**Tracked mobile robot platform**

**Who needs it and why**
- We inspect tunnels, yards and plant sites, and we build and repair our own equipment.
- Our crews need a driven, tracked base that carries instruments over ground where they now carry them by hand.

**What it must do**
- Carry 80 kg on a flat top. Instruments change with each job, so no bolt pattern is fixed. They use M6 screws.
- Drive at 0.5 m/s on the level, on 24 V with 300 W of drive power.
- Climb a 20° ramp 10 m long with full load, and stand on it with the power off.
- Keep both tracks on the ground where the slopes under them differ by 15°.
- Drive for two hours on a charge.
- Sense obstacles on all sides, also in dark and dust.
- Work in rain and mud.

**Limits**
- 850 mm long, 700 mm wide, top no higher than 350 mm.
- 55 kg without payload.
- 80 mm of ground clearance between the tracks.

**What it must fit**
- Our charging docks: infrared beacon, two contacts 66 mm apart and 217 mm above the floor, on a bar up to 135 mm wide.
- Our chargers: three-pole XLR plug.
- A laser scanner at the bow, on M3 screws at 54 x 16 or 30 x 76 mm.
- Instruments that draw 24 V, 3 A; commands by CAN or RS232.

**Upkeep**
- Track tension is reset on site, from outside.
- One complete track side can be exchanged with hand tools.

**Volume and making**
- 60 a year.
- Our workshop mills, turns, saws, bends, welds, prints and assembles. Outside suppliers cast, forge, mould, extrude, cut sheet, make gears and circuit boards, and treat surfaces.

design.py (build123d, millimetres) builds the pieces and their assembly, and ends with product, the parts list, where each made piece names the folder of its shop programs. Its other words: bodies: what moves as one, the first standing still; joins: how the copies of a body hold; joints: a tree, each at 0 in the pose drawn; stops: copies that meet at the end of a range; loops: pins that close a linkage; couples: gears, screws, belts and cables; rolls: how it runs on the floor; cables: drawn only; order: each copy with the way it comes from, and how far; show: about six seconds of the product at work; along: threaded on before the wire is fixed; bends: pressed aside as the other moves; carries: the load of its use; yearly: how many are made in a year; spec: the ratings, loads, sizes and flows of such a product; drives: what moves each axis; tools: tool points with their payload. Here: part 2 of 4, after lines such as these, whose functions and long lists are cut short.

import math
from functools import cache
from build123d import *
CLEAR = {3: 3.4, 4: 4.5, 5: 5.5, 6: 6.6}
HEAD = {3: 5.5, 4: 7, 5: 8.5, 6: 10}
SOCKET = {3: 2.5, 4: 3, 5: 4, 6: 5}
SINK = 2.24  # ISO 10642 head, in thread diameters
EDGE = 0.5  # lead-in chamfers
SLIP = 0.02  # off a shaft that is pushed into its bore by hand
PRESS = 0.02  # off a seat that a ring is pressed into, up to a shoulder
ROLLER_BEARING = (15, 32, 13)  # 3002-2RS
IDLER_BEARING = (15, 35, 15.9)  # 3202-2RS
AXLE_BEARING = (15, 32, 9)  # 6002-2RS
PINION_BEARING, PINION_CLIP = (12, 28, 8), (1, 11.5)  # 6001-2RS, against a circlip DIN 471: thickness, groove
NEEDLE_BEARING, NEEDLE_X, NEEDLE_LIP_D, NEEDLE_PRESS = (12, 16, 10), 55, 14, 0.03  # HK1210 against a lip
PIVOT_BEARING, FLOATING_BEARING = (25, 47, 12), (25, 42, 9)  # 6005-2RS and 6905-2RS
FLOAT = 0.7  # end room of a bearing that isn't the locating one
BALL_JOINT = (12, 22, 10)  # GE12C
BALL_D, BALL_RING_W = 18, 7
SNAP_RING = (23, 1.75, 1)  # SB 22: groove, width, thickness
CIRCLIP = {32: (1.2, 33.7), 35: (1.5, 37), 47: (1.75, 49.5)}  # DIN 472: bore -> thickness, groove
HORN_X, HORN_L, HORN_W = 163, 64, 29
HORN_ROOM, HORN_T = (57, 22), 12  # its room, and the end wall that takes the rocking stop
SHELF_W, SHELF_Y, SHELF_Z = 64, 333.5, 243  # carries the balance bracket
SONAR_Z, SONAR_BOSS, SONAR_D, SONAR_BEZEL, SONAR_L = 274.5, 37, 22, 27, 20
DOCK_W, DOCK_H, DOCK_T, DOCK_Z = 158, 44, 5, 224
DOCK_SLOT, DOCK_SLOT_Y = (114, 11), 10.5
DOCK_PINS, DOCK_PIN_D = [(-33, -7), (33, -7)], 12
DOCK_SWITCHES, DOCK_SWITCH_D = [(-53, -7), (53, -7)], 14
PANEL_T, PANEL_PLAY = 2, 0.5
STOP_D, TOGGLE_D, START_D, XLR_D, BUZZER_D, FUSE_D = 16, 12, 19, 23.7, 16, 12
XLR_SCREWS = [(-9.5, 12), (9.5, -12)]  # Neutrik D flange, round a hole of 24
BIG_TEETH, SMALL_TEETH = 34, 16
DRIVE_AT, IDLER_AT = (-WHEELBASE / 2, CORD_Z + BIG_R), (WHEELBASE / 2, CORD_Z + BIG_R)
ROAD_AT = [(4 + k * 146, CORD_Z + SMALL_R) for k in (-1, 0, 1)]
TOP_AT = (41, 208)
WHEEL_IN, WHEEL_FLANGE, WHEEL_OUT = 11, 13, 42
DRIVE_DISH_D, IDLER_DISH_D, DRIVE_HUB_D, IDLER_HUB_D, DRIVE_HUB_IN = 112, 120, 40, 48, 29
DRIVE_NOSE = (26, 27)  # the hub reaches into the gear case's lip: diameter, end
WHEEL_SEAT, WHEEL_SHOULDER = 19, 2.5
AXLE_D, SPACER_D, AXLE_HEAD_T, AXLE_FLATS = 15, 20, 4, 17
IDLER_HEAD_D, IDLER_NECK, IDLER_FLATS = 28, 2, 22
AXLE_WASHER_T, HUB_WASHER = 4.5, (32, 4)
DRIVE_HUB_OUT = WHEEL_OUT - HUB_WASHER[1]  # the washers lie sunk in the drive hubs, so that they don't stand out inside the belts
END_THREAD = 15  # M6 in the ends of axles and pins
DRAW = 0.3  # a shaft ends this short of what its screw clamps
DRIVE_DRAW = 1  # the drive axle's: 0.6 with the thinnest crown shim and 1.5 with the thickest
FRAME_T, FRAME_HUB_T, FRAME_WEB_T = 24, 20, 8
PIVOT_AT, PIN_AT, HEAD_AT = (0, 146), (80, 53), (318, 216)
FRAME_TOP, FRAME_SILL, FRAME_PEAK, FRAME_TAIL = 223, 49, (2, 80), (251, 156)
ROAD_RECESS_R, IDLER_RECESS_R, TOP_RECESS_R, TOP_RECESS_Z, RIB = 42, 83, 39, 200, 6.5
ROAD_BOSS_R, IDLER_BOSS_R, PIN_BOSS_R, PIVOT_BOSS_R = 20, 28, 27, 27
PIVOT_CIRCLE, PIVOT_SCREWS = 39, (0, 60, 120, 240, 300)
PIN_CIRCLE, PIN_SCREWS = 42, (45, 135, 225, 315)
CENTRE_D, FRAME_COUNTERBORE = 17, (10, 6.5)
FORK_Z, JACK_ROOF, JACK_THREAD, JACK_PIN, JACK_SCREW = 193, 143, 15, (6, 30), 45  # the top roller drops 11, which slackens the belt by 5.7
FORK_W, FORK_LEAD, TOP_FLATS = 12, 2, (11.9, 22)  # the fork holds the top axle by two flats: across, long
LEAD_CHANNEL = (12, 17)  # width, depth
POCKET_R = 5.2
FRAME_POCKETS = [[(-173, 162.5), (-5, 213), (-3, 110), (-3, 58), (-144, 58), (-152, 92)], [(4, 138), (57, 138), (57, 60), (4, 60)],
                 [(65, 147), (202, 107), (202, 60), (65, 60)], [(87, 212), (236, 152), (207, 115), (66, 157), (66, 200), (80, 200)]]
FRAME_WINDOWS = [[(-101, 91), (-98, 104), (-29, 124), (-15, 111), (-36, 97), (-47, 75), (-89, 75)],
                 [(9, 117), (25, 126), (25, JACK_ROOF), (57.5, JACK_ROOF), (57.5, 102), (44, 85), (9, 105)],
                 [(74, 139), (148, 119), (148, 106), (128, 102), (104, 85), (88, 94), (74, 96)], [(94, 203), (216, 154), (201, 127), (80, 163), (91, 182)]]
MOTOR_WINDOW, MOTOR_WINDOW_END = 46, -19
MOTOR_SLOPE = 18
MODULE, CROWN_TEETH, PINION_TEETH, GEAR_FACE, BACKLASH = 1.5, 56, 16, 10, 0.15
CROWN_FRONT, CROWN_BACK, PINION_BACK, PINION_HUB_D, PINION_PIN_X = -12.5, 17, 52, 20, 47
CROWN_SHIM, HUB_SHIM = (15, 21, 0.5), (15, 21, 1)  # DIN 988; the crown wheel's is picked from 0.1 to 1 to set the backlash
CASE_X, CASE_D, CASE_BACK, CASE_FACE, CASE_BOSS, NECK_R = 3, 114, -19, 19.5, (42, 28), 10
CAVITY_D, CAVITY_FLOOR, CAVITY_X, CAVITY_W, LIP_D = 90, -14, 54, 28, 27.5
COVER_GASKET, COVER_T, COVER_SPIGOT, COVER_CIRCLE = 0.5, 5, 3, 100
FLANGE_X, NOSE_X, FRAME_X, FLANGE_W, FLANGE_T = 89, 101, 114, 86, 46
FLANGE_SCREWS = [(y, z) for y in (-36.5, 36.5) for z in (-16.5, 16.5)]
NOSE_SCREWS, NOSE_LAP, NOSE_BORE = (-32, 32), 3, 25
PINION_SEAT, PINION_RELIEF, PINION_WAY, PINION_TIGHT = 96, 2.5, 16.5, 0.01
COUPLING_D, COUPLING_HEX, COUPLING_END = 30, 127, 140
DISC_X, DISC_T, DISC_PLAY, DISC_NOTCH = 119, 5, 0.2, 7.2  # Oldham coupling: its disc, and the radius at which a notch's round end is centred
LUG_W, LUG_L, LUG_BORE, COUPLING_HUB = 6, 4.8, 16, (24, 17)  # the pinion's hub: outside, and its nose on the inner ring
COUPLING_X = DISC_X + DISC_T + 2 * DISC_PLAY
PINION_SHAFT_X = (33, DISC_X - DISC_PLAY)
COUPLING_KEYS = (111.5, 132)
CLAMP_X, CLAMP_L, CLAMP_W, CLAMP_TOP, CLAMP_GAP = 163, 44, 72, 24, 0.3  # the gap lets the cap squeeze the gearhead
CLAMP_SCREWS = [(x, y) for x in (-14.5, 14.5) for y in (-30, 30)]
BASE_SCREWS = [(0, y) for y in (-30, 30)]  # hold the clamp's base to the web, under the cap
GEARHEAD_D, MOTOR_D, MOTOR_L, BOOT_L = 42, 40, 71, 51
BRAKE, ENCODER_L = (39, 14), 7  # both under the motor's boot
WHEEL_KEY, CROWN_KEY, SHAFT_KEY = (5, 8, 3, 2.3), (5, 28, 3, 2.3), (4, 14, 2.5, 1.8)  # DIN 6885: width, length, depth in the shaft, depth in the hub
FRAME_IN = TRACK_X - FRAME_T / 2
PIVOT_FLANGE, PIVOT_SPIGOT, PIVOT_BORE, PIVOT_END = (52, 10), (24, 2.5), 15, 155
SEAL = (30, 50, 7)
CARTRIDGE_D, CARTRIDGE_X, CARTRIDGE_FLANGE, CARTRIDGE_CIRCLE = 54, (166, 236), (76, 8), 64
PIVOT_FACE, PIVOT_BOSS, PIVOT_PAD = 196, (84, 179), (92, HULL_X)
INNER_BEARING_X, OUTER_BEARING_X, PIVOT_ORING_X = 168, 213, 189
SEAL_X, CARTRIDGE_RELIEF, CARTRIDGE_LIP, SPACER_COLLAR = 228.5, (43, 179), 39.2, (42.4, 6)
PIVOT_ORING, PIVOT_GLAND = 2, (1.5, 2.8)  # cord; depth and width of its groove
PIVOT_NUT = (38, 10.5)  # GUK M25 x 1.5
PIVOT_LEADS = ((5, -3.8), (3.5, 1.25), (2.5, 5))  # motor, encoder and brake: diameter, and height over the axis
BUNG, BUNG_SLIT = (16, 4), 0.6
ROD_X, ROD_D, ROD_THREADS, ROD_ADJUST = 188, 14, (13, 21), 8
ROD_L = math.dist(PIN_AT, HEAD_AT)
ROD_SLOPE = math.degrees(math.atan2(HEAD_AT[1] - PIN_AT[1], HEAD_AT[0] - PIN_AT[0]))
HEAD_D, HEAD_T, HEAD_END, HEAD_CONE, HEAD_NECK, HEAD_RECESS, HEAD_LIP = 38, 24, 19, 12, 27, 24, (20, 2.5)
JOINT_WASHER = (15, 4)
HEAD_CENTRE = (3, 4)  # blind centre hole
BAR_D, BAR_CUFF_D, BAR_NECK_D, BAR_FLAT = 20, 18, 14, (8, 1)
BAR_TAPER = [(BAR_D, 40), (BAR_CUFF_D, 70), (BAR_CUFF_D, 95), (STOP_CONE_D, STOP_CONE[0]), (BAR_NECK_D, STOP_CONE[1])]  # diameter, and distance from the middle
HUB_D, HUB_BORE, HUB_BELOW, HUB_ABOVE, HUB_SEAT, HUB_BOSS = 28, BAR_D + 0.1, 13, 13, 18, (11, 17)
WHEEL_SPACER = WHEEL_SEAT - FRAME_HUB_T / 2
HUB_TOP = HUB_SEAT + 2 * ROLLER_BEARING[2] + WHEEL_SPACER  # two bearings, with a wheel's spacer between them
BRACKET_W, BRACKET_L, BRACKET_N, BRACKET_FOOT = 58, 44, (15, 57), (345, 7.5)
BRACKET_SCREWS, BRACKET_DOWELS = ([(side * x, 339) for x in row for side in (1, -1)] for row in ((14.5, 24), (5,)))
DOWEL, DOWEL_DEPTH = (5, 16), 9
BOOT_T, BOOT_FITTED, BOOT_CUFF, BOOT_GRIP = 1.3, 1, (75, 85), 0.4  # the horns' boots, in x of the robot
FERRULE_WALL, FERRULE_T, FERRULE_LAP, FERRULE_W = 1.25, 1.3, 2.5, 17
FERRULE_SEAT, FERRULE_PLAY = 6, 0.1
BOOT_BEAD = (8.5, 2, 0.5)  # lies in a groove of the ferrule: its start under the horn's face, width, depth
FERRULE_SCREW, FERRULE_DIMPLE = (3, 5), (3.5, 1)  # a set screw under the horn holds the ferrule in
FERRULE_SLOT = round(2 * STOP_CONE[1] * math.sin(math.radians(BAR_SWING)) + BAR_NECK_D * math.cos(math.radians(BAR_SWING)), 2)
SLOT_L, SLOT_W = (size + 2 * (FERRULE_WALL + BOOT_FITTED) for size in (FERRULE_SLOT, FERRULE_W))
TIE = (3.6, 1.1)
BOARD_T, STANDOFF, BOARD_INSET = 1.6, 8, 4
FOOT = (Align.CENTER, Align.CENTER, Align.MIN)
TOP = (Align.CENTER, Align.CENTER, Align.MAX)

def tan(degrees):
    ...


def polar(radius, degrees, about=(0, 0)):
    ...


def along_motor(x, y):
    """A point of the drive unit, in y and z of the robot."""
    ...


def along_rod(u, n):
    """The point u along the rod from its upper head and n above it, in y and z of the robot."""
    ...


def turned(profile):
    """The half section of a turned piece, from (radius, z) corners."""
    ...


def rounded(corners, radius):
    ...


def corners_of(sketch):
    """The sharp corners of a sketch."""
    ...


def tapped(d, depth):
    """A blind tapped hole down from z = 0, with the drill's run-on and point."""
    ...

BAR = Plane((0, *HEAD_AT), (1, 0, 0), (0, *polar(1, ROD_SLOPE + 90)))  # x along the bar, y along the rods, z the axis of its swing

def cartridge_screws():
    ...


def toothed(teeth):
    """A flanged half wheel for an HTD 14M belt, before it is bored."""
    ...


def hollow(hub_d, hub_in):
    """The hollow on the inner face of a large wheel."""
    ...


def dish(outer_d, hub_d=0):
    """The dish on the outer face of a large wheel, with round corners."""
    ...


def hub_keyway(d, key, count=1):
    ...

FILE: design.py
def make_drive_wheel():
    """Two keys share its torque."""
    r, (nose, end) = AXLE_D / 2, DRIVE_NOSE
    with BuildPart() as wheel:
        add(toothed(BIG_TEETH))
        for cut in (dish(DRIVE_DISH_D, DRIVE_HUB_D), turned(hollow(DRIVE_HUB_D, DRIVE_HUB_IN))):
            revolve(cut, Axis.Z, mode=Mode.SUBTRACT)
        with Locations((0, 0, end)):
            Cylinder(nose / 2, DRIVE_HUB_IN - end, align=FOOT)
            Cone(r + EDGE, r, EDGE, align=FOOT, mode=Mode.SUBTRACT)
        extrude(hub_keyway(AXLE_D, WHEEL_KEY, 2), WHEEL_OUT, mode=Mode.SUBTRACT)
        with Locations((0, 0, DRIVE_HUB_OUT)):  # seat of the sunk washer
            Cylinder(HUB_WASHER[0] / 2 + 0.2, HUB_WASHER[1], align=FOOT, mode=Mode.SUBTRACT)
    return wheel.part


def axle_profile(bearing, head_d, neck):
    grip, r = WHEEL_SEAT + bearing[2], (AXLE_D - SLIP) / 2
    under = -grip - neck
    head = [(head_d / 2, under), (SPACER_D / 2, under)] if neck else []
    return [(0, under - AXLE_HEAD_T), (head_d / 2 - EDGE, under - AXLE_HEAD_T), (head_d / 2, under - AXLE_HEAD_T + EDGE), *head, (SPACER_D / 2, -grip), (r, -grip),
            (r, grip - DRAW - EDGE), (r - EDGE, grip - DRAW), (0, grip - DRAW)]


def plain_axle(profile):
    with BuildPart() as axle:
        revolve(turned(profile), Axis.Z)
        with Locations((0, 0, profile[-1][1])):
            add(tapped(6, END_THREAD), mode=Mode.SUBTRACT)
    return axle.part


def fixed_axle(bearing, head_d, neck, grip):
    """grip: what is left of the head's outer end for a spanner."""
    profile = axle_profile(bearing, head_d, neck)
    with BuildPart() as axle:
        add(plain_axle(profile))
        with BuildSketch(Plane.XY.offset(profile[0][1])):
            Circle(head_d)
            add(grip, mode=Mode.SUBTRACT)
        extrude(amount=AXLE_HEAD_T - 1, mode=Mode.SUBTRACT)
    return axle.part


def make_top_axle():
    """Its flats slide in the frame's fork and keep it from turning, so that one key from outside slackens and clamps it."""
    across, length = TOP_FLATS
    with BuildPart() as axle:
        add(plain_axle(axle_profile(ROLLER_BEARING, SPACER_D, 0)))
        with GridLocations(across + AXLE_D, 0, 2, 1):
            Box(AXLE_D, AXLE_D, length, mode=Mode.SUBTRACT)
    return axle.part


def make_roller_axle():
    """A socket spanner reaches its hexagon down the roller's bore."""
    return fixed_axle(ROLLER_BEARING, SPACER_D, 0, RegularPolygon(AXLE_FLATS / 2, 6, major_radius=False))


def make_idler_axle():
    return fixed_axle(IDLER_BEARING, IDLER_HEAD_D, IDLER_NECK, Rectangle(IDLER_HEAD_D + 2, IDLER_FLATS))


def ring(bore, outside, length, sink=0):
    """A turned spacer or washer, on z = 0."""
    r, big, edge = bore / 2, outside / 2, 0.3
    mouth = [(sink / 2, length), (r, length - sink / 2 + r)] if sink else [(r + edge, length), (r, length - edge)]
    with BuildPart() as piece:
        revolve(turned([(r, 0), (big, 0), (big, length - edge), (big - edge, length), *mouth]), Axis.Z)
    return piece.part


def make_wheel_spacer():
    return ring(AXLE_D + 0.1, SPACER_D, WHEEL_SPACER)


def make_bracket_spacer():
    """Between the outer rings of the balance bar's bearings, as long as the wheel spacer between their inner ones."""
    return ring(ROLLER_BEARING[1] - 2 * WHEEL_SHOULDER, ROLLER_BEARING[1] - 0.1, WHEEL_SPACER)


def make_axle_washer():
    return ring(CLEAR[6], SPACER_D, AXLE_WASHER_T, 6 * SINK)


def make_hub_washer():
    return ring(CLEAR[6], *HUB_WASHER, 6 * SINK)


def make_joint_washer():
    return ring(CLEAR[6], *JOINT_WASHER)


def make_pivot_spacer():
    """Its collar keeps it in the middle of the cartridge until the shaft is in."""
    length, bore, r, collar = OUTER_BEARING_X - INNER_BEARING_X - FLOATING_BEARING[2], PIVOT_BEARING[0] / 2 + 0.1, SEAL[0] / 2, SPACER_COLLAR[0] / 2
    near, far = ((length + way * SPACER_COLLAR[1]) / 2 for way in (-1, 1))
    with BuildPart() as spacer:
        revolve(turned([(bore, 0), (r - 0.3, 0), (r, 0.3), (r, near), (collar, near), (collar, far), (r, far), (r, length - 0.3), (r - 0.3, length),
                        (bore + EDGE, length), (bore, length - EDGE)]), Axis.Z)
    return spacer.part


@cache
def frame_plan():
    sill = FRAME_SILL
    with BuildSketch() as plan:
        Polygon(along_motor(FRAME_X, 46), along_motor(FRAME_X, -FLANGE_W / 2), polar(ROAD_BOSS_R - 2, 190, ROAD_AT[0]), (ROAD_AT[0][0], sill), (IDLER_AT[0] - 72, sill),
                polar(IDLER_BOSS_R - 2, -80, IDLER_AT), polar(IDLER_BOSS_R - 2, 25, IDLER_AT), FRAME_TAIL, (FRAME_PEAK[1], FRAME_TOP), (FRAME_PEAK[0], FRAME_TOP), align=None)
        for places, r in ((ROAD_AT, ROAD_BOSS_R), ([IDLER_AT], IDLER_BOSS_R), ([PIN_AT], PIN_BOSS_R)):
            with Locations(*places):
                Circle(r)
        fillet([v for v in corners_of(plan.sketch_local) if v.Y < sill + 0.1 and abs(v.X - ROAD_AT[1][0]) < 180 and v.X > ROAD_AT[0][0]], 6.5)
        with Locations((TOP_AT[0], FORK_Z + 30)):  # the top roller's axle slides in this fork
            SlotCenterToCenter(60, FORK_W, rotation=90, mode=Mode.SUBTRACT)
        fillet([v for v in corners_of(plan.sketch_local) if abs(v.X - TOP_AT[0]) < FORK_W], FORK_LEAD)
    return plan.sketch


def wheel_recesses(more=0):
    with BuildSketch() as plan:
        with Locations(*ROAD_AT):
            Circle(ROAD_RECESS_R + more)
        with Locations(IDLER_AT):
            Circle(IDLER_RECESS_R + more)
        with Locations((TOP_AT[0], TOP_RECESS_Z + 30)):
            SlotCenterToCenter(60, 2 * (TOP_RECESS_R + more), rotation=90)
    return plan.sketch


@cache
def frame_pockets():
    with BuildSketch() as plan:
        for corners in FRAME_POCKETS:
            add(rounded(corners, 1))
        add(wheel_recesses(RIB), mode=Mode.SUBTRACT)
        for at, r in ((PIVOT_AT, PIVOT_BOSS_R), (PIN_AT, PIN_BOSS_R + 1)):
            with Locations(at):
                Circle(r, mode=Mode.SUBTRACT)
        with Locations(Location(along_motor(CLAMP_X, 0), MOTOR_SLOPE)):
            RectangleRounded(CLAMP_L + 7, CLAMP_W + 4, POCKET_R + 0.3)
    opened = [bay for face in plan.faces() for bay in offset(face, -POCKET_R, mode=Mode.PRIVATE).faces()]
    return Sketch([offset(bay, POCKET_R, mode=Mode.PRIVATE).face() for bay in opened])


@cache
def frame_windows():
    edge = MOTOR_WINDOW / 2
    reach = [(MOTOR_WINDOW_END - along_motor(0, y)[0]) / math.cos(math.radians(MOTOR_SLOPE)) for y in (-edge, edge)]
    bay = [along_motor(x, y) for x, y in ((FRAME_X - 10, -edge), (reach[0], -edge), (reach[1], edge), (FRAME_X - 10, edge))]
    return Sketch([rounded(corners, POCKET_R).face() for corners in (bay, *FRAME_WINDOWS)])


def frame_screws():
    return [polar(PIVOT_CIRCLE / 2, a, PIVOT_AT) for a in PIVOT_SCREWS] + [polar(PIN_CIRCLE / 2, a, PIN_AT) for a in PIN_SCREWS]


def clamp_screws():
    return [along_motor(CLAMP_X + x, y) for x, y in CLAMP_SCREWS]


def base_screws():
    return [along_motor(CLAMP_X + x, y) for x, y in BASE_SCREWS]


def lead_channel():
    with BuildSketch() as plan:
        SlotCenterPoint((PIVOT_AT[0] - 14, PIVOT_AT[1] + 4.5), PIVOT_AT, LEAD_CHANNEL[0])
    return plan.sketch


@cache
def make_left_frame():
    """z points away from the hull. The ribs stand 24 across, the wheels' seats 20, the webs 8."""
    face = FRAME_T / 2
    with BuildPart() as frame:
        extrude(frame_plan(), face, both=True)
        for way in (1, -1):
            extrude(Plane.XY.offset(way * FRAME_HUB_T / 2) * wheel_recesses(), face, dir=(0, 0, way), mode=Mode.SUBTRACT)
            extrude(Plane.XY.offset(way * FRAME_WEB_T / 2) * frame_pockets(), face, dir=(0, 0, way), mode=Mode.SUBTRACT)
        extrude(frame_windows(), face, both=True, mode=Mode.SUBTRACT)
        for places, d in ((ROAD_AT + [IDLER_AT], AXLE_D), ([PIVOT_AT, PIN_AT], CENTRE_D), (clamp_screws(), CLEAR[5])):
            with Locations(*places):
                Cylinder(d / 2, FRAME_T, mode=Mode.SUBTRACT)
        with Locations(*[(y, z, face) for y, z in frame_screws()]):
            CounterBoreHole(CLEAR[5] / 2, FRAME_COUNTERBORE[0] / 2, FRAME_COUNTERBORE[1])
        with Locations(*[(y, z, FRAME_WEB_T / 2) for y, z in base_screws()]):
            CounterSinkHole(CLEAR[5] / 2, 5 * SINK / 2, counter_sink_angle=90)
        with Locations((*PIVOT_AT, -face)):  # register of the pivot shaft
            Cylinder(PIVOT_SPIGOT[0] / 2, PIVOT_SPIGOT[1] + 0.5, align=FOOT, mode=Mode.SUBTRACT)
        extrude(Plane.XY.offset(-face) * lead_channel(), LEAD_CHANNEL[1], dir=(0, 0, 1), mode=Mode.SUBTRACT)
        with Locations(*[Plane((*along_motor(FRAME_X, y), 0), z_dir=(*polar(-1, MOTOR_SLOPE), 0)) for y in NOSE_SCREWS]):
            add(tapped(6, 13), mode=Mode.SUBTRACT)
        with Locations(Plane((TOP_AT[0], JACK_ROOF, 0), z_dir=(0, 1, 0))):  # tension screw, and the pin that it lifts
            Cylinder(3, JACK_THREAD, align=FOOT, mode=Mode.SUBTRACT)
            with Locations((0, 0, JACK_THREAD)):
                Cylinder(3.1, FORK_Z - JACK_ROOF - JACK_THREAD, align=FOOT, mode=Mode.SUBTRACT)
    return frame.part


def make_right_frame():
    with BuildPart() as frame:
        add(mirror(make_left_frame(), Plane.XY, mode=Mode.PRIVATE))
    return frame.part


def case_plan():
    with BuildSketch() as plan:
        with Locations((CASE_X, 0)):
            Circle(CASE_D / 2)
    return plan.sketch


def neck_plan():
    with BuildSketch() as plan:
        add(case_plan())
        Rectangle(NOSE_X, FLANGE_W, align=(Align.MIN, Align.CENTER))
        fillet([v for v in corners_of(plan.sketch_local) if v.X < FLANGE_X], NECK_R)
    return plan.sketch


def cover_screws():
    return [polar(COVER_CIRCLE / 2, angle) for angle in range(30, 360, 60)]


def cavity_plan():
    with BuildSketch() as plan:
        Circle(CAVITY_D / 2)
        with Locations((CAVITY_X / 2, 0)):
            RectangleRounded(CAVITY_X, CAVITY_W, 5.5)
    return plan.sketch


def make_gear_case():
    """Holds the bevel pair between the halves of the drive wheel; its neck passes between their rims. Its bearing locates the axle, between a lip and a circlip."""
    seat, r, (clip, groove) = -CROWN_BACK - AXLE_BEARING[2], (AXLE_BEARING[1] - PRESS) / 2, CIRCLIP[AXLE_BEARING[1]]
    needle, way, mouth = (NEEDLE_BEARING[1] - NEEDLE_PRESS) / 2, PINION_WAY / 2, NEEDLE_X + NEEDLE_BEARING[2]
    rear, relief = (PINION_BEARING[1] - PRESS) / 2, PINION_SEAT - PINION_RELIEF
    with BuildPart() as case:
        extrude(Plane.XY.offset(CASE_BACK) * case_plan(), CASE_FACE - CASE_BACK)
        with Locations((0, 0, -CASE_BOSS[1])):
            Cylinder(CASE_BOSS[0] / 2, CASE_BOSS[1], align=FOOT)
        extrude(neck_plan(), FRAME_HUB_T / 2, both=True)
        with Locations(((FLANGE_X + NOSE_X) / 2, 0)):
            Box(NOSE_X - FLANGE_X, FLANGE_W, FLANGE_T)
        extrude(Plane.XY.offset(CAVITY_FLOOR) * cavity_plan(), CASE_FACE - CAVITY_FLOOR, mode=Mode.SUBTRACT)
        revolve(turned([(0, -40), (LIP_D / 2, -40), (LIP_D / 2, seat), (r, seat), (r, -CROWN_BACK), (groove / 2, -CROWN_BACK), (groove / 2, clip + 0.1 - CROWN_BACK),
                        (r, clip + 0.1 - CROWN_BACK), (r, CAVITY_FLOOR - EDGE), (r + EDGE, CAVITY_FLOOR), (0, CAVITY_FLOOR)]), Axis.Z, mode=Mode.SUBTRACT)
        # The pinion's bore: lip, needle seat, its lead-in and wider way, and a shoulder that touches the ball bearing's outer ring only
        revolve(Plane.YZ * turned([(0, CAVITY_X - 1), (NEEDLE_LIP_D / 2, CAVITY_X - 1), (NEEDLE_LIP_D / 2, NEEDLE_X), (needle, NEEDLE_X), (needle, mouth),
                                   (way, mouth + (way - needle) * tan(20)), (way, relief), (NOSE_BORE / 2, relief), (NOSE_BORE / 2, PINION_SEAT), (rear, PINION_SEAT),
                                   (rear, NOSE_X - 0.3), (rear + 0.3, NOSE_X), (0, NOSE_X)]), Axis.X, mode=Mode.SUBTRACT)
        with Locations(*[Plane.YZ.offset(NOSE_X) * Pos(at) for at in FLANGE_SCREWS]):
            Hole(CLEAR[5] / 2, NOSE_X - FLANGE_X)
        with Locations(*[(x, y, CASE_FACE) for x, y in cover_screws()]):
            add(tapped(4, 9), mode=Mode.SUBTRACT)
    return case.part

def make_gear_cover():
    """Its bearing floats."""
    under, r = CASE_FACE + COVER_GASKET, (AXLE_BEARING[1] + SLIP) / 2
    low, seat = under - COVER_SPIGOT, CROWN_BACK + AXLE_BEARING[2] + FLOAT
    with BuildPart() as cover:
        extrude(Plane.XY.offset(under) * case_plan(), COVER_T)
        spigot = (CAVITY_D - 0.06) / 2
        revolve(turned([(0, low), (spigot - EDGE, low), (spigot, low + EDGE), (spigot, under + 1), (CASE_BOSS[0] / 2, under + 1), (CASE_BOSS[0] / 2, CASE_BOSS[1]), (0, CASE_BOSS[1])]), Axis.Z)
        revolve(turned([(0, low), (r + EDGE, low), (r, low + EDGE), (r, seat), (LIP_D / 2, seat), (LIP_D / 2, 40), (0, 40)]), Axis.Z, mode=Mode.SUBTRACT)
        with Locations(*[(x, y, under + COVER_T) for x, y in cover_screws()]):
            Hole(CLEAR[4] / 2)
    return cover.part


def make_gear_gasket():
    with BuildPart() as gasket:
        with BuildSketch():
            add(case_plan())
            Circle(CAVITY_D / 2 + 0.3, mode=Mode.SUBTRACT)
            with Locations(*cover_screws()):
                Circle(CLEAR[4] / 2, mode=Mode.SUBTRACT)
        extrude(amount=COVER_GASKET)
    return gasket.part


def make_nose_plate():
    """Between gear case and frame; z = 0 meets the case, whose bearing centres it."""
    thick = FRAME_X - NOSE_X
    with BuildPart() as plate:
        Box(FLANGE_W, FLANGE_T, thick + NOSE_LAP, align=FOOT)
        with Locations((0, 0, thick)):
            Box(FLANGE_W, FRAME_T + 0.1, NOSE_LAP, align=FOOT, mode=Mode.SUBTRACT)
        with Locations(Rot(180, 0, 0)):
            CounterBoreHole(NOSE_BORE / 2, (PINION_BEARING[1] + 0.05) / 2, PINION_SEAT + PINION_BEARING[2] - NOSE_X)
            with Locations(*[(y, 0) for y in NOSE_SCREWS]):
                CounterBoreHole(CLEAR[6] / 2, 5.5, 7)
            with Locations(*FLANGE_SCREWS):
                Hole(2.5)
    return plate.part


def key_slot(key, length=None, tight=PRESS):
    """A shaft's keyway, DIN 6885 P9; with no tightness, the outline of a round-ended key."""
    with BuildSketch() as slot:
        SlotOverall(length or key[1], key[0] - tight)
    return slot.sketch


def keyway_plane(d, key, z, way=1):
    """The floor of a shaft's keyway, which looks along +x, or with way = -1 along -x."""
    return Plane((way * (d / 2 - key[2]), 0, z), (0, 0, 1), (way, 0, 0))


def open_keyway(key):
    """The length of the keyway for a square-ended key: it runs out of the shaft's end."""
    return key[1] + key[0]


WHEEL_KEY_Z, CROWN_KEY_Z = (DRIVE_NOSE[1] + DRIVE_HUB_OUT) / 2, (CROWN_FRONT + CROWN_BACK) / 2


def make_drive_axle():
    """The end screws clamp wheels, shims, inner rings and crown wheel against its collar."""
    r, end, collar = (AXLE_D - SLIP) / 2, DRIVE_HUB_OUT - DRIVE_DRAW, CROWN_FRONT - CROWN_SHIM[2]
    with BuildPart() as axle:
        revolve(turned([(0, -end), (r - EDGE, -end), (r, EDGE - end), (r, -CROWN_BACK), (SPACER_D / 2, -CROWN_BACK), (SPACER_D / 2, collar), (r, collar),
                        (r, end - EDGE), (r - EDGE, end), (0, end)]), Axis.Z)
        extrude(keyway_plane(AXLE_D, CROWN_KEY, CROWN_KEY_Z) * key_slot(CROWN_KEY), 5, mode=Mode.SUBTRACT)
        for z in (WHEEL_KEY_Z, -WHEEL_KEY_Z):
            for way in (1, -1):
                extrude(keyway_plane(AXLE_D, WHEEL_KEY, z + math.copysign(1, z), way) * key_slot(WHEEL_KEY, open_keyway(WHEEL_KEY) + 2), 5, mode=Mode.SUBTRACT)
        with Locations((0, 0, end), Location((0, 0, -end), (180, 0, 0))):
            add(tapped(6, END_THREAD), mode=Mode.SUBTRACT)
    return axle.part


def pinion_shaft_profile():
    r, seat, (start, end), (clip, groove) = (PINION_BEARING[0] - SLIP) / 2, (PINION_BEARING[0] + PINION_TIGHT) / 2, PINION_SHAFT_X, PINION_CLIP
    front, back = PINION_SEAT - clip - 0.1, PINION_SEAT + PINION_BEARING[2]
    return [(0, start), (r - EDGE, start), (r, start + EDGE), (r, front), (groove / 2, front), (groove / 2, PINION_SEAT), (seat, PINION_SEAT), (seat, back - 2), (r, back - 1.5),
            (r, end - EDGE), (r - EDGE, end), (0, end)]


def make_pinion_shaft():
    """Along z, measured from the drive axle; pinned to its pinion on the bench, it goes in and comes out through the gear room."""
    with BuildPart() as shaft:
        revolve(turned(pinion_shaft_profile()), Axis.Z)
        extrude(keyway_plane(PINION_BEARING[0], SHAFT_KEY, COUPLING_KEYS[0] + 1) * key_slot(SHAFT_KEY, open_keyway(SHAFT_KEY) + 2), 5, mode=Mode.SUBTRACT)
        with Locations(Plane.YZ.shift_origin((0, 0, PINION_PIN_X))):
            Cylinder(2, 20, mode=Mode.SUBTRACT)
    return shaft.part


def lug_plan(way):
    """The lugs of the two halves stand square to each other."""
    with BuildSketch() as plan:
        Rectangle(LUG_W, COUPLING_D + 10, rotation=45 - 45 * way)
    return plan.sketch


def coupling_half(profile, face, way, key_x):
    """A keyed hub with a set screw on its key, and two lugs that stand that way from its face."""
    with BuildPart() as half:
        revolve(turned(profile), Axis.Z)
        with BuildSketch(Plane.XY.offset(face)):
            Circle(COUPLING_D / 2 + 1)
            add(lug_plan(way), mode=Mode.SUBTRACT)
        extrude(amount=way * LUG_L, mode=Mode.SUBTRACT)
        extrude(hub_keyway(PINION_BEARING[0], SHAFT_KEY), COUPLING_END, mode=Mode.SUBTRACT)
        with Locations(Plane((0, 0, key_x), z_dir=(1, 0, 0))):
            Cylinder(2, COUPLING_D, align=FOOT, mode=Mode.SUBTRACT)
    return half.part


def make_coupling():
    """The gearhead's half of the Oldham coupling, which takes up 0.7 between the two shafts."""
    tip, end, r, bore = COUPLING_X - LUG_L, COUPLING_END, COUPLING_D / 2, PINION_BEARING[0] / 2
    with BuildPart() as coupling:
        add(coupling_half([(LUG_BORE / 2, tip), (r - EDGE, tip), (r, tip + EDGE), (r, COUPLING_HEX), (r + 2, COUPLING_HEX), (r + 2, end - 2), (r, end),
                           (bore + EDGE, end), (bore, end - EDGE), (bore, COUPLING_X), (LUG_BORE / 2, COUPLING_X)], COUPLING_X, -1, COUPLING_KEYS[1]))
        with BuildSketch(Plane.XY.offset(COUPLING_HEX)):  # spanner flats
            Circle(r + 3)
            RegularPolygon(r + 0.5, 6, major_radius=False, rotation=30, mode=Mode.SUBTRACT)
        extrude(amount=end - COUPLING_HEX, mode=Mode.SUBTRACT)
    return coupling.part


def make_coupling_hub():
    """The pinion shaft's half, which passes through the nose plate."""
    start, tip, bore, (r, nose) = PINION_SEAT + PINION_BEARING[2], DISC_X + LUG_L, PINION_BEARING[0] / 2, (d / 2 for d in COUPLING_HUB)
    return coupling_half([(bore + EDGE, start), (nose, start), (r, start + r - nose), (r, tip - EDGE), (r - EDGE, tip), (LUG_BORE / 2, tip), (LUG_BORE / 2, DISC_X),
                          (bore, DISC_X), (bore, start + EDGE)], DISC_X, 1, COUPLING_KEYS[0])


def disc_plan():
    with BuildSketch() as plan:
        Circle(COUPLING_D / 2)
        with PolarLocations(DISC_NOTCH + COUPLING_D / 4, 4):
            SlotCenterToCenter(COUPLING_D / 2, LUG_W + 0.1, mode=Mode.SUBTRACT)
    return plan.sketch


def make_coupling_disc():
    with BuildPart() as disc:
        extrude(disc_plan(), DISC_T)
    return disc.part


def clamp_half(gap, screws, hole, counterbore):
    with BuildPart() as clamp:
        with Locations((0, 0, CLAMP_TOP)):
            Box(CLAMP_L, CLAMP_W, CLAMP_TOP - FRAME_WEB_T / 2 - gap, align=TOP)
        Cylinder(GEARHEAD_D / 2, CLAMP_L, rotation=(0, 90, 0), mode=Mode.SUBTRACT)
        with Locations(*[(x, y, CLAMP_TOP) for x, y in screws]):
            CounterBoreHole(hole / 2, 4.75, counterbore) if counterbore else Hole(hole / 2)
    return clamp.part


def make_clamp_cap():
    return clamp_half(CLAMP_GAP, CLAMP_SCREWS, CLEAR[5], 5.5)


def make_clamp_base():
    return clamp_half(0, CLAMP_SCREWS + BASE_SCREWS, 5, 0)


# ---------------------------------------------------------------- pivots and rocking linkage

def make_pivot_shaft():
    """Hollow, for the motor's leads; z is x of the robot."""
    r, bore, flange = (PIVOT_BEARING[0] - SLIP) / 2, PIVOT_BORE / 2, PIVOT_FLANGE[0] / 2
    spigot, tip, back, step = (PIVOT_SPIGOT[0] - SLIP) / 2, FRAME_IN + PIVOT_SPIGOT[1], FRAME_IN - PIVOT_FLANGE[1], OUTER_BEARING_X + PIVOT_BEARING[2]
    with BuildPart() as shaft:
        revolve(turned([(bore + 1, PIVOT_END), (r - 1, PIVOT_END), (r, PIVOT_END + 1), (r, INNER_BEARING_X - 1), (r - 1.2, INNER_BEARING_X - 1), (r - 1.2, INNER_BEARING_X + 2), (r, INNER_BEARING_X + 2),
                        (r, step), (SEAL[0] / 2 - EDGE, step), (SEAL[0] / 2, step + 1.5), (SEAL[0] / 2, back), (flange, back), (flange, FRAME_IN), (spigot, FRAME_IN),
                        (spigot, tip - EDGE), (spigot - EDGE, tip), (bore + 2, tip), (bore, tip - 2), (bore, PIVOT_END + 1)]), Axis.Z)
        with Locations(*[(*polar(PIVOT_CIRCLE / 2, angle), back) for angle in PIVOT_SCREWS]):
            Cylinder(2.5, PIVOT_FLANGE[1], align=FOOT, mode=Mode.SUBTRACT)
    return shaft.part


def make_pivot_bung():
    """Slit, to go round the leads behind their plugs; pushed into the shaft's inner end, it closes on them and holds them."""
    with BuildPart() as bung:
        with BuildSketch():
            Circle(BUNG[0] / 2)
            for d, lift in PIVOT_LEADS:
                with Locations((0, lift)):
                    Circle(d / 2, mode=Mode.SUBTRACT)
            with Locations((0, PIVOT_LEADS[0][1])):
                Rectangle(BUNG_SLIT, BUNG[0], align=(Align.CENTER, Align.MIN), mode=Mode.SUBTRACT)
        extrude(amount=BUNG[1])
    return bung.part


def cartridge_bore():
    """From the outer end: seal, locating bearing, relief, floating bearing and lip, each on a step of its own."""
    (start, end), seal, r, (relief, relief_x) = CARTRIDGE_X, (SEAL[1] - PRESS) / 2, (PIVOT_BEARING[1] - PRESS) / 2, CARTRIDGE_RELIEF
    inner, lip_x = (FLOATING_BEARING[1] + SLIP) / 2, INNER_BEARING_X - FLOAT
    return [(seal + EDGE, end), (seal, end - EDGE), (seal, SEAL_X), (r + 0.3, SEAL_X), (r, SEAL_X - 0.3), (r, OUTER_BEARING_X), (relief / 2, OUTER_BEARING_X),
            (relief / 2, relief_x + 1), (inner, relief_x), (inner, lip_x), (CARTRIDGE_LIP / 2, lip_x), (CARTRIDGE_LIP / 2, start)]


def make_pivot_cartridge():
    (start, end), out, flange, (clip, groove) = CARTRIDGE_X, (CARTRIDGE_D - 0.04) / 2, CARTRIDGE_FLANGE[0] / 2, CIRCLIP[PIVOT_BEARING[1]]
    flange_x, gland = PIVOT_FACE + CARTRIDGE_FLANGE[1], CARTRIDGE_D / 2 - PIVOT_GLAND[0]
    near, far = (PIVOT_ORING_X + way * PIVOT_GLAND[1] / 2 for way in (-1, 1))
    with BuildPart() as cartridge:
        revolve(turned([(out - 1, start), (out, start + 1), (out, near), (gland, near), (gland, far), (out, far), (out, PIVOT_FACE), (flange, PIVOT_FACE),
                        (flange, flange_x - EDGE), (flange - EDGE, flange_x), (out, flange_x), (out, end - EDGE), (out - EDGE, end), *cartridge_bore()]), Axis.Z)
        with Locations((0, 0, OUTER_BEARING_X + PIVOT_BEARING[2])):
            Cylinder(groove / 2, clip + 0.1, align=FOOT, mode=Mode.SUBTRACT)
        with Locations(*[(x, y, PIVOT_FACE) for x, y in cartridge_screws()]):
            Cylinder(CLEAR[5] / 2, CARTRIDGE_FLANGE[1], align=FOOT, mode=Mode.SUBTRACT)
    return cartridge.part


def make_rod_pin():
    """Carries a rod's lower head; z is x of the robot."""
    r, spigot, flange = (BALL_JOINT[0] - SLIP) / 2, (CENTRE_D - SLIP) / 2, PIVOT_FLANGE[0] / 2
    end, shoulder, back, tip = ROD_X - BALL_JOINT[2] / 2 + DRAW, ROD_X + BALL_JOINT[2] / 2, FRAME_IN - PIVOT_FLANGE[1], FRAME_IN + FRAME_T - 1
    with BuildPart() as pin:
        revolve(turned([(0, end), (r - EDGE, end), (r, end + EDGE), (r, shoulder), (JOINT_WASHER[0] / 2, shoulder), (JOINT_WASHER[0] / 2, shoulder + 9), (12, back), (flange, back),
                        (flange, FRAME_IN), (spigot, FRAME_IN), (spigot, tip - EDGE), (spigot - EDGE, tip), (0, tip)]), Axis.Z)
        with Locations(*[(*polar(PIN_CIRCLE / 2, angle), back) for angle in PIN_SCREWS]):
            Cylinder(2.5, PIVOT_FLANGE[1], align=FOOT, mode=Mode.SUBTRACT)
        with Locations(Location((0, 0, end), (180, 0, 0))):
            add(tapped(6, END_THREAD), mode=Mode.SUBTRACT)
    return pin.part


def make_rod():
    """From the lower joint at z = 0 to the upper one; M10 at both ends."""
    r, top, low = ROD_D / 2, ROD_L - HEAD_NECK, HEAD_NECK + ROD_ADJUST
    upper, lower = top + ROD_THREADS[0], low - ROD_THREADS[1]
    with BuildPart() as rod:
        revolve(turned([(0, lower), (4, lower), (5, lower + 1), (5, low - 3), (3.9, low - 3), (3.9, low), (r, low), (r, top), (3.9, top), (3.9, top + 3), (5, top + 3),
                        (5, upper - 1), (4, upper), (0, upper)]), Axis.Z)
    return rod.part


def make_rod_head():
    """Turned about z, the rod's axis, and bored along x for its ball joint, which lies between a lip and a snap ring."""
    r, lip = HEAD_D / 2, BALL_RING_W / 2
    with BuildPart() as head:
        revolve(turned([(0, -HEAD_NECK), (ROD_D / 2 + 1, -HEAD_NECK), (r, -HEAD_CONE), (r, HEAD_END - EDGE), (r - EDGE, HEAD_END), (0, HEAD_END)]), Axis.Z)
        Box(HEAD_T, HEAD_D + 2, 3 * HEAD_NECK, mode=Mode.INTERSECT)
        with Locations(Plane.YZ):
            Cylinder(HEAD_LIP[0] / 2, HEAD_T, mode=Mode.SUBTRACT)
            with Locations((0, 0, -lip)):
                Cylinder((BALL_JOINT[1] - PRESS) / 2, HEAD_T, align=FOOT, mode=Mode.SUBTRACT)
            with Locations((0, 0, lip)):
                Cylinder(SNAP_RING[0] / 2, SNAP_RING[2] + 0.1, align=FOOT, mode=Mode.SUBTRACT)
            with Locations((0, 0, lip + HEAD_LIP[1] + HEAD_T / 2), (0, 0, -lip - HEAD_LIP[1] - HEAD_T / 2)):
                Cylinder(HEAD_RECESS / 2, HEAD_T, mode=Mode.SUBTRACT)
        Cylinder(5, HEAD_NECK, rotation=(0, 0, 20), align=TOP, mode=Mode.SUBTRACT)
        with Locations((0, 0, HEAD_END)):
            Cylinder(HEAD_CENTRE[0] / 2, HEAD_CENTRE[1], align=TOP, mode=Mode.SUBTRACT)
    return head.part


def make_balance_bar():
    """Along z; hardened and tempered, and tapered as its load falls; the flat lies in its neutral plane."""
    seat, end, r = ROD_X - BALL_JOINT[2] / 2, ROD_X + BALL_JOINT[2] / 2 - DRAW, (BALL_JOINT[0] - SLIP) / 2
    half = [*[(d / 2, z) for d, z in BAR_TAPER], (BAR_NECK_D / 2, seat), (r, seat), (r, end - EDGE), (r - EDGE, end), (0, end)]
    with BuildPart() as bar:
        revolve(turned([(x, -z) for x, z in reversed(half)] + half), Axis.Z)
        with Locations((0, 0, end), Location((0, 0, -end), (180, 0, 0))):
            add(tapped(6, END_THREAD), mode=Mode.SUBTRACT)
        with Locations((BAR_D / 2, 0, 0)):
            Box(2 * BAR_FLAT[1], BAR_D, BAR_FLAT[0], mode=Mode.SUBTRACT)
    return bar.part


def make_bar_hub():
    """The bar passes along x, and the set screw comes from below; the stud turns in the bracket's two bearings."""
    r, stud, end, boss, foot = HUB_D / 2, (AXLE_D - SLIP) / 2, HUB_TOP - DRAW, HUB_BOSS[0] / 2, -HUB_BOSS[1]
    with BuildPart() as hub:
        revolve(turned([(0, foot), (boss - EDGE, foot), (boss, foot + EDGE), (boss, -HUB_BELOW), (r - 2, -HUB_BELOW), (r, 2 - HUB_BELOW), (r, HUB_ABOVE),
                        (SPACER_D / 2, HUB_ABOVE), (SPACER_D / 2, HUB_SEAT), (stud, HUB_SEAT), (stud, end - EDGE), (stud - EDGE, end), (0, end)]), Axis.Z)
        Cylinder(HUB_BORE / 2, HUB_D + 2, rotation=(0, 90, 0), mode=Mode.SUBTRACT)
        Cylinder(2.5, -foot, align=TOP, mode=Mode.SUBTRACT)
        with Locations((0, 0, end)):
            add(tapped(6, END_THREAD), mode=Mode.SUBTRACT)
    return hub.part


def bracket_profile():
    (low, high), (heel, thick), half = BRACKET_N, BRACKET_FOOT, BRACKET_L / 2
    corner, top = along_rod(half, low), along_rod(half, high)
    knee = (top[0] + (top[1] - SHELF_Z - thick) * tan(ROD_SLOPE), SHELF_Z + thick)
    return [along_rod(-half, low), (corner[0] + (SHELF_Z - corner[1]) / tan(ROD_SLOPE), SHELF_Z), (heel, SHELF_Z), (heel, SHELF_Z + thick), knee, top, along_rod(-half, high)]


def make_bar_bracket():
    """Stands on the shelf over the panel's well."""
    r, high, (clip, groove) = (ROLLER_BEARING[1] - PRESS) / 2, BRACKET_N[1], CIRCLIP[ROLLER_BEARING[1]]
    with BuildPart() as bracket:
        with BuildSketch(Plane.YZ) as side:
            Polygon(*bracket_profile(), align=None)
            fillet([side.vertices().sort_by_distance(bracket_profile()[k])[0] for k in (1, 4)], 6.5)
        extrude(amount=BRACKET_W / 2, both=True)
        revolve(BAR * turned([(0, 0), (r - WHEEL_SHOULDER, 0), (r - WHEEL_SHOULDER, HUB_SEAT), (r, HUB_SEAT), (r, HUB_TOP), (groove / 2, HUB_TOP),
                              (groove / 2, HUB_TOP + clip + 0.1), (r, HUB_TOP + clip + 0.1), (r, high - EDGE), (r + EDGE, high), (0, high)]),
                Axis(BAR.origin, BAR.z_dir), mode=Mode.SUBTRACT)
        for spots, d in ((BRACKET_SCREWS, CLEAR[5]), (BRACKET_DOWELS, DOWEL[0] + 0.05)):
            with Locations(*[(x, y, SHELF_Z) for x, y in spots]):
                Cylinder(d / 2, BRACKET_FOOT[1], align=FOOT, mode=Mode.SUBTRACT)
    return bracket.part


def ferrule_plan(wall):
    """The slot in which the bar swings, with that much round it."""
    with BuildSketch() as plan:
        SlotOverall(FERRULE_SLOT + 2 * wall, FERRULE_W + 2 * wall)
    return plan.sketch


@cache
def boot_body(inset=0):
    """A horn's boot, measured from the horn's face, or with an inset the room in it."""
    (end, cuff), d = (x - HORN_X for x in BOOT_CUFF), BAR_CUFF_D - BOOT_GRIP + 2 * (BOOT_T - inset)
    with BuildPart() as body:
        for z in (-FERRULE_SEAT, -HORN_T):
            with BuildSketch(Plane.XY.offset(z)):
                add(ferrule_plan(FERRULE_WALL + (BOOT_FITTED + BOOT_T) / 2 - inset))
        for z in (cuff, end):
            with BuildSketch(Plane.XY.offset(z)):
                SlotOverall(d + 0.2, d)
        loft(ruled=True)
    return body.part


def boot_bead():
    """The ring in which the boot's bead and the ferrule's groove lie."""
    start, width, deep = BOOT_BEAD
    with BuildPart() as bead:
        with BuildSketch(Plane.XY.offset(-start)):
            add(ferrule_plan(FERRULE_WALL + deep))
            add(ferrule_plan(FERRULE_WALL - deep), mode=Mode.SUBTRACT)
        extrude(amount=-width)
    return bead.part


def make_horn_boot():
    """Shuts the horn, and carries no load: its mouth is squeezed between ferrule and slot, and its cuff is tied on the bar, far in, where the bar moves 9 each way."""
    with BuildPart() as boot:
        add(boot_body())
        add(boot_body(BOOT_T), mode=Mode.SUBTRACT)
        add(boot_bead())
    return boot.part


def ferrule_seat():
    return ferrule_plan(FERRULE_WALL + BOOT_FITTED - FERRULE_PLAY / 2)


def make_boot_ferrule():
    """The rocking stop: the bar lands in an end of its slot, right over the seat that bears on the horn. Behind the seat a thinner spigot carries the boot."""
    with BuildPart() as ferrule:
        extrude(ferrule_plan(FERRULE_WALL), -HORN_T)
        chamfer(ferrule.edges().group_by(Axis.Z)[0], EDGE)
        add(boot_bead(), mode=Mode.SUBTRACT)
        extrude(ferrule_seat(), -FERRULE_SEAT)
        extrude(ferrule_plan(FERRULE_WALL + BOOT_FITTED + FERRULE_LAP), FERRULE_T)
        extrude(ferrule_plan(0), HORN_T, both=True, mode=Mode.SUBTRACT)
        with Locations(Plane((0, FERRULE_DIMPLE[1] - SLOT_W / 2, -FERRULE_SEAT / 2), z_dir=(0, -1, 0))):
            Cylinder(FERRULE_DIMPLE[0] / 2, FERRULE_DIMPLE[1], align=FOOT, mode=Mode.SUBTRACT)
    return ferrule.part


# ---------------------------------------------------------------- bought parts

def lathed(profile):
    with BuildPart() as piece:
        revolve(turned(profile), Axis.Z)
    return piece.part


def socket_screw(d, length, head, top):
    """A shank down from z = 0 under a head of (radius, z) corners, with a hexagon socket in its top."""
    key = SOCKET[d] if top > d * 0.9 else SOCKET[d] * 0.8
    with BuildPart() as screw:
        revolve(turned([(0, -length), (d * 0.38, -length), (d / 2, d * 0.12 - length), *head, (0, top)]), Axis.Z)
        with BuildSketch(Plane.XY.offset(top)):
            RegularPolygon(key / 2, 6, major_radius=False)
        extrude(amount=-d * (0.55 if top > d * 0.9 else 0.4), mode=Mode.SUBTRACT)
    return screw.part


def cap_screw(d, length):
    r = HEAD[d] / 2
    return socket_screw(d, length, [(d / 2, 0), (r, 0), (r, 0.9 * d), (r - 0.08 * d, d)], d)


def button_screw(d, length):
    r, high = 0.95 * d, 0.55 * d
    return socket_screw(d, length, [(d / 2, 0), (r, 0), (r, 0.15 * high), (0.9 * r, 0.42 * high), (0.7 * r, 0.75 * high), (0.45 * r, high)], high)


def sunk_screw(d, length):
    r = d * SINK / 2
    return socket_screw(d, length, [(d / 2, d / 2 - r), (r, 0)], 0)


def set_screw(d, length):
    with BuildPart() as screw:
        revolve(turned([(0, -length), (d * 0.38, -length), (d / 2, d * 0.12 - length), (d / 2, 0), (0, 0)]), Axis.Z)
        with BuildSketch():
            RegularPolygon(d / 4, 6, major_radius=False)
        extrude(amount=-length / 2, mode=Mode.SUBTRACT)
    return screw.part


def hexagon(flats, high, bore=0, stud=(0, 0)):
    """A nut, standoff or bolt head on z = 0; a stud of (diameter, length) points down."""
    with BuildPart() as piece:
        with BuildSketch():
            RegularPolygon(flats / 2, 6, major_radius=False)
            if bore:
                Circle(bore / 2, mode=Mode.SUBTRACT)
        extrude(amount=high)
        if stud[0]:
            Cylinder(stud[0] / 2, stud[1], align=TOP)
    return piece.part


def make_pillar():
    with BuildPart() as pillar:
        add(hexagon(5.5, STANDOFF, stud=(3, 6)))
        with Locations((0, 0, STANDOFF)):
            Cylinder(1.5, 6, align=TOP, mode=Mode.SUBTRACT)
    return pillar.part


def sleeve(bore, outside, length):
    return lathed([(bore / 2, 0), (outside / 2, 0), (outside / 2, length), (bore / 2, length)])


def inner_ring(bearing):
    bore, outside, width = bearing
    return sleeve(bore, bore + 0.32 * (outside - bore), width)


def outer_ring(bearing):
    """With its two seals, which lie a little below the faces."""
    bore, outside, width = bearing
    lip, race, r = (bore + 0.32 * (outside - bore)) / 2 + 0.1, (bore + 0.76 * (outside - bore)) / 2, outside / 2
    return lathed([(lip, 0.4), (race, 0.4), (race, 0), (r - 0.3, 0), (r, 0.3), (r, width - 0.3), (r - 0.3, width), (race, width), (race, width - 0.4), (lip, width - 0.4)])


def make_joint_ball():
    with BuildPart() as ball:
        Sphere(BALL_D / 2)
        Cylinder(BALL_D, BALL_JOINT[2], mode=Mode.INTERSECT)
        Cylinder(BALL_JOINT[0] / 2, BALL_D, mode=Mode.SUBTRACT)
    return ball.part


def make_joint_ring():
    with BuildPart() as race:
        Cylinder(BALL_JOINT[1] / 2, BALL_RING_W)
        Sphere(BALL_D / 2 + 0.03, mode=Mode.SUBTRACT)
    return race.part


def circlip(bore):
    thick, groove = CIRCLIP[bore]
    with BuildPart() as clip:
        with BuildSketch():
            Circle(groove / 2)
            with Locations((0.5, 0)):
                Circle(groove / 2 - bore / 12, mode=Mode.SUBTRACT)
            lugs = [polar(bore / 2 - 2, angle) for angle in (-22, 22)]
            with Locations(*lugs):
                Circle(2.5)
                Circle(1.2, mode=Mode.SUBTRACT)
            Polygon((0, 0), polar(bore, -13), polar(bore, 13), align=None, mode=Mode.SUBTRACT)
        extrude(amount=thick)
    return clip.part


def make_snap_ring():
    groove, width, thick = SNAP_RING
    with BuildPart() as clip:
        with BuildSketch():
            Circle(groove / 2)
            Circle(groove / 2 - width, mode=Mode.SUBTRACT)
            Polygon((0, 0), polar(groove, -12), polar(groove, 12), align=None, mode=Mode.SUBTRACT)
        extrude(amount=thick)
    return clip.part


def make_pinion_circlip():
    (thick, groove), r = PINION_CLIP, PINION_CLIP[1] / 2
    with BuildPart() as clip:
        with BuildSketch():
            with Locations((0.4, 0)):
                Circle(r + 1.4)
            with Locations(*[polar(r + 1.6, angle) for angle in (153, 207)]):
                Circle(1.7)
                Circle(0.85, mode=Mode.SUBTRACT)
            Circle(r, mode=Mode.SUBTRACT)
            Polygon((0, 0), polar(groove, 167), polar(groove, 193), align=None, mode=Mode.SUBTRACT)
        extrude(amount=thick)
    return clip.part


def parallel_key(key):
    with BuildPart() as piece:
        extrude(key_slot(key, tight=0), key[0])
    return piece.part


def square_key(key):
    with BuildPart() as piece:
        Box(key[1], key[0], key[0], align=FOOT)
    return piece.part


def make_boot_tie():
    (width, thick), r = TIE, (BAR_CUFF_D - BOOT_GRIP) / 2 + BOOT_T
    with BuildPart() as tie:
        with BuildSketch():
            SlotOverall(2 * (r + thick) + 0.2, 2 * (r + thick))
            with Locations((0, r + 2.5)):
                Rectangle(6, 4)
            SlotOverall(2 * r + 0.2, 2 * r, mode=Mode.SUBTRACT)
        extrude(amount=width)
    return tie.part


def make_pivot_seal():
    r, big, width = SEAL[0] / 2, SEAL[1] / 2, SEAL[2]
    return lathed([(big - 0.6, 0), (big, 0.7), (big, width), (big - 2.2, width), (big - 2.2, 2), (r + 2.1, 2), (r + 2.5, width - 0.4), (r + 1.6, width - 0.4), (r, 5), (r + 1.5, 2), (r + 1.5, 0)])


def make_pivot_oring():
    with BuildPart() as oring:
        Torus(CARTRIDGE_D / 2 - PIVOT_GLAND[0] + PIVOT_ORING / 2, PIVOT_ORING / 2)
    return oring.part


def make_pivot_plug():
    """A cup, a little larger than its hole."""
    r = CENTRE_D / 2 + 0.2
    return lathed([(r - 2, 0), (r - EDGE, 0), (r, EDGE), (r, 5), (0, 5), (0, 3), (r - 2, 3)])


def make_pivot_nut():
    (d, high), r = PIVOT_NUT, PIVOT_BEARING[0] / 2
    with BuildPart() as nut:
        revolve(turned([(r, 0), (16, 0), (d / 2, 1.7), (d / 2, high), (r, high)]), Axis.Z)
        with PolarLocations(d / 2, 4):
            Box(4, 5, 2 * high, mode=Mode.SUBTRACT)
    return nut.part


def bevel_gear(teeth, mate, body):
    """Straight bevel teeth about z, with the apex at the origin and a gap toward +x; body(on, slant, toe) gives the rest of the section."""
    cone, slant = math.atan2(teeth, mate), MODULE * math.hypot(teeth, mate) / 2
    toe, virtual, pressure = slant - GEAR_FACE, teeth / math.cos(cone), math.radians(20)
    radius = MODULE * virtual / 2

    def on(distance, above):
        return distance * math.sin(cone) + above * math.cos(cone), distance * math.cos(cone) - above * math.sin(cone)

    def flank_point(above):
        angle = math.acos(min(radius * math.cos(pressure) / (radius + above), 1))
        half = math.pi / (2 * virtual) + BACKLASH / (4 * radius) + math.tan(angle) - angle - math.tan(pressure) + pressure
        return (radius + above) * math.sin(half), (radius + above) * math.cos(half) - radius

    side = [flank_point(MODULE * k) for k in (-1.25, -0.55, -0.25, 0, 0.4, 0.8, 1.3)]
    with BuildPart() as gap:
        for size in (0.66, 1.06):
            r, z = on(slant * size, 0)
            with BuildSketch(Plane((r, 0, z), (0, -1, 0), (math.sin(cone), 0, math.cos(cone)))):
                Polygon(*[(u * size, v * size) for u, v in side + [(-u, v) for u, v in reversed(side)]], align=None)
        loft(ruled=True)
    with BuildPart() as gear:
        revolve(turned([on(toe, MODULE * toe / slant), on(slant, MODULE), *body(on, slant, toe)]), Axis.Z)
        with PolarLocations(0, teeth):
            add(gap.part, mode=Mode.SUBTRACT)
    return gear.part


def make_crown_wheel():
    def body(on, slant, toe):
        back, dish_floor, r = on(slant, -4.5), on(toe, -2.5), AXLE_D / 2 - 1
        return [back, (11.5, back[1]), (11.5, CROWN_BACK), (r, CROWN_BACK), (r, CROWN_FRONT), (12.5, CROWN_FRONT), (12.5, dish_floor[1]), dish_floor]
    with BuildPart() as crown:
        add(bevel_gear(CROWN_TEETH, PINION_TEETH, body))
        extrude(hub_keyway(AXLE_D, CROWN_KEY), CROWN_BACK, both=True, mode=Mode.SUBTRACT)
    return crown.part


def make_pinion():
    def body(on, slant, toe):
        back, nose, r = on(slant, -2.4), on(toe, -1.9), PINION_BEARING[0] / 2
        return [back, (back[0], PINION_BACK), (r, PINION_BACK), (r, nose[1]), nose]
    with BuildPart() as pinion:
        add(bevel_gear(PINION_TEETH, CROWN_TEETH, body), rotation=(0, 0, 180 / PINION_TEETH))
        with Locations(Plane.YZ.shift_origin((0, 0, PINION_PIN_X))):
            Cylinder(2, 30, mode=Mode.SUBTRACT)
    return pinion.part


GEARHEAD_X = CLAMP_X - CLAMP_L / 2
MOTOR_X = GEARHEAD_X + CLAMP_L
BRAKE_X = MOTOR_X + MOTOR_L
ENCODER_END = BRAKE_X + BRAKE[1] + ENCODER_L


def make_gearhead():
    r, bore = GEARHEAD_D / 2, PINION_BEARING[0] / 2 + 0.05
    return lathed([(bore, GEARHEAD_X), (r - EDGE, GEARHEAD_X), (r, GEARHEAD_X + EDGE), (r, MOTOR_X), (0, MOTOR_X), (0, GEARHEAD_X + 20.1), (bore, GEARHEAD_X + 20.1)])


def make_gearhead_shaft():
    start, d = COUPLING_X + DISC_PLAY, PINION_BEARING[0]
    with BuildPart() as shaft:
        revolve(turned([(0, start), (d / 2 - EDGE, start), (d / 2, start + EDGE), (d / 2, GEARHEAD_X + 20), (0, GEARHEAD_X + 20)]), Axis.Z)
        extrude(keyway_plane(d, SHAFT_KEY, COUPLING_KEYS[1] - 1) * key_slot(SHAFT_KEY, open_keyway(SHAFT_KEY) + 2), 5, mode=Mode.SUBTRACT)
    return shaft.part


def make_motor():
    return lathed([(0, MOTOR_X), (MOTOR_D / 2, MOTOR_X), (MOTOR_D / 2, MOTOR_X + MOTOR_L), (0, MOTOR_X + MOTOR_L)])


def make_brake():
    """On the motor's rear shaft; springs apply it, and 24 V lifts it."""
    return lathed([(0, BRAKE_X), (BRAKE[0] / 2, BRAKE_X), (BRAKE[0] / 2, BRAKE_X + BRAKE[1]), (0, BRAKE_X + BRAKE[1])])


def make_encoder():
    """In its rubber boot, which reaches over the brake and the motor's brush end."""
    r, brake, back, lip = MOTOR_D / 2, BRAKE[0] / 2, BRAKE_X + BRAKE[1], ENCODER_END - BOOT_L
    return lathed([(r, lip), (r + 1.3, lip), (r + 1.3, BRAKE_X), (r + 0.3, BRAKE_X + 3), (r + 0.8, BRAKE_X + 6), (r + 0.8, ENCODER_END - 3), (r - 2, ENCODER_END), (0, ENCODER_END),
                   (0, back), (brake, back), (brake, BRAKE_X), (r, BRAKE_X)])

def make_sonar():
    """Bedded in sealant in its bore."""
    r, bezel = (SONAR_D - 0.3) / 2, SONAR_BEZEL / 2
    return lathed([(0, -SONAR_L), (r - 1, -SONAR_L), (r, 1 - SONAR_L), (r, 0), (bezel, 0), (bezel, 1), (bezel - 2.5, 2.5), (9.2, 2.5), (9.2, 1.5), (8.4, 1.5), (8.4, 2.5), (0, 2.5)])


def make_pin_bush():
    return lathed([(4.55, -12), (DOCK_PIN_D / 2, -12), (DOCK_PIN_D / 2, DOCK_T), (7.5, DOCK_T), (7.5, DOCK_T + 1.5), (4.55, DOCK_T + 1.5)])


def make_charging_pin():
    """It gives way on a spring inside its bush; drawn as it stands out."""
    return lathed([(0, -17), (1.5, -17), (1.5, -10), (4.55, -10), (4.55, DOCK_T + 1.5), (5.5, DOCK_T + 1.5), (5.5, 21), (4.5, 23), (0, 23.5)])


def make_dock_switch():
    """Body and sprung plunger as one."""
    return lathed([(0, -18), (DOCK_SWITCH_D / 2, -18), (DOCK_SWITCH_D / 2, DOCK_T), (8.5, DOCK_T), (8.5, DOCK_T + 1.5), (4, DOCK_T + 2.5), (2.5, DOCK_T + 2.5), (2.5, 19), (1.5, 20), (0, 20)])


def make_dock_receiver():
    with BuildPart() as receiver:
        Box(DOCK_SLOT[0] - 4, DOCK_SLOT[1], 12, align=TOP)
    return receiver.part


def barrel(d, behind, front):
    """A panel part whose threaded barrel runs back from the panel's face at z = 0."""
    return lathed([(0, -behind), (d / 2, -behind), (d / 2, 0), *front])


def make_stop_body():
    with BuildPart() as body:
        add(barrel(STOP_D, 22, [(10, 0), (10, 4), (9, 5), (6.7, 5), (6.7, -1), (0, -1)]))
        with Locations((0, 0, -22)):
            with GridLocations(8.8, 0, 2, 1):
                Box(0.5, 2.8, 6, align=TOP)
    return body.part


def make_stop_head():
    with BuildPart() as head:
        revolve(turned([(0, 3.5), (6.6, 3.5), (6.6, 11), (14.5, 11), (14.5, 21), (0, 22.5)]), Axis.Z)
        fillet(head.edges().filter_by(GeomType.CIRCLE).sort_by(Axis.Z)[-1], 3)
    return head.part


def make_start_body():
    return barrel(START_D, 28, [(11, 0), (11, 3), (10, 4), (7.6, 4), (7.6, -2), (0, -2)])


def make_start_button():
    return lathed([(0, 0.5), (7.5, 0.5), (7.5, 4), (7, 4.5), (0, 4.5)])


TOGGLE_PIVOT = 6


def make_toggle_body():
    with BuildPart() as body:
        add(barrel(TOGGLE_D, PANEL_T, [(TOGGLE_D / 2, 9), (TOGGLE_D / 2 - 0.8, 10), (4.35, 10), (4.35, 1.5), (0, 1.5)]))
        with Locations((0, 0, -PANEL_T)):
            Box(17.5, 29, 20, align=TOP)
            with Locations((0, -9, -20), (0, 0, -20)):
                Box(6.3, 0.8, 8, align=TOP)
    return body.part


def make_toggle_lever():
    with BuildPart() as lever:
        Sphere(4.3)
        Cone(1.7, 2.3, 15, align=FOOT)
        with Locations((0, 0, 15)):
            Sphere(2.35)
    return lever.part


def make_fuse_holder():
    with BuildPart() as holder:
        add(barrel(FUSE_D, 20, [(7.5, 0), (7.5, 3), (6, 3), (5.5, 12), (4.5, 13), (0, 13)]))
        with Locations((0, 0, 13)):
            Box(1.2, 9, 2, mode=Mode.SUBTRACT)
    return holder.part


def make_buzzer():
    rings = [point for r in (7.4, 5.2, 3) for point in ((r, 3), (r, 2), (r - 1, 2), (r - 1, 3))]
    return barrel(BUZZER_D, 20, [(9.5, 0), (9.5, 2), (8.5, 3), *rings, (0, 3)])


def make_charge_socket():
    with BuildPart() as socket:
        with BuildSketch():
            RectangleRounded(26, 31, 3.5)
            with Locations(*XLR_SCREWS):
                Circle(1.6, mode=Mode.SUBTRACT)
        extrude(amount=2)
        Cylinder(XLR_D / 2, 22, align=TOP)
        with Locations((0, 0, -10)):
            Cylinder(10, 12, align=FOOT, mode=Mode.SUBTRACT)
        with Locations((0, 13, 2)):
            Box(6, 3, 4, align=FOOT)  # latch
    return socket.part
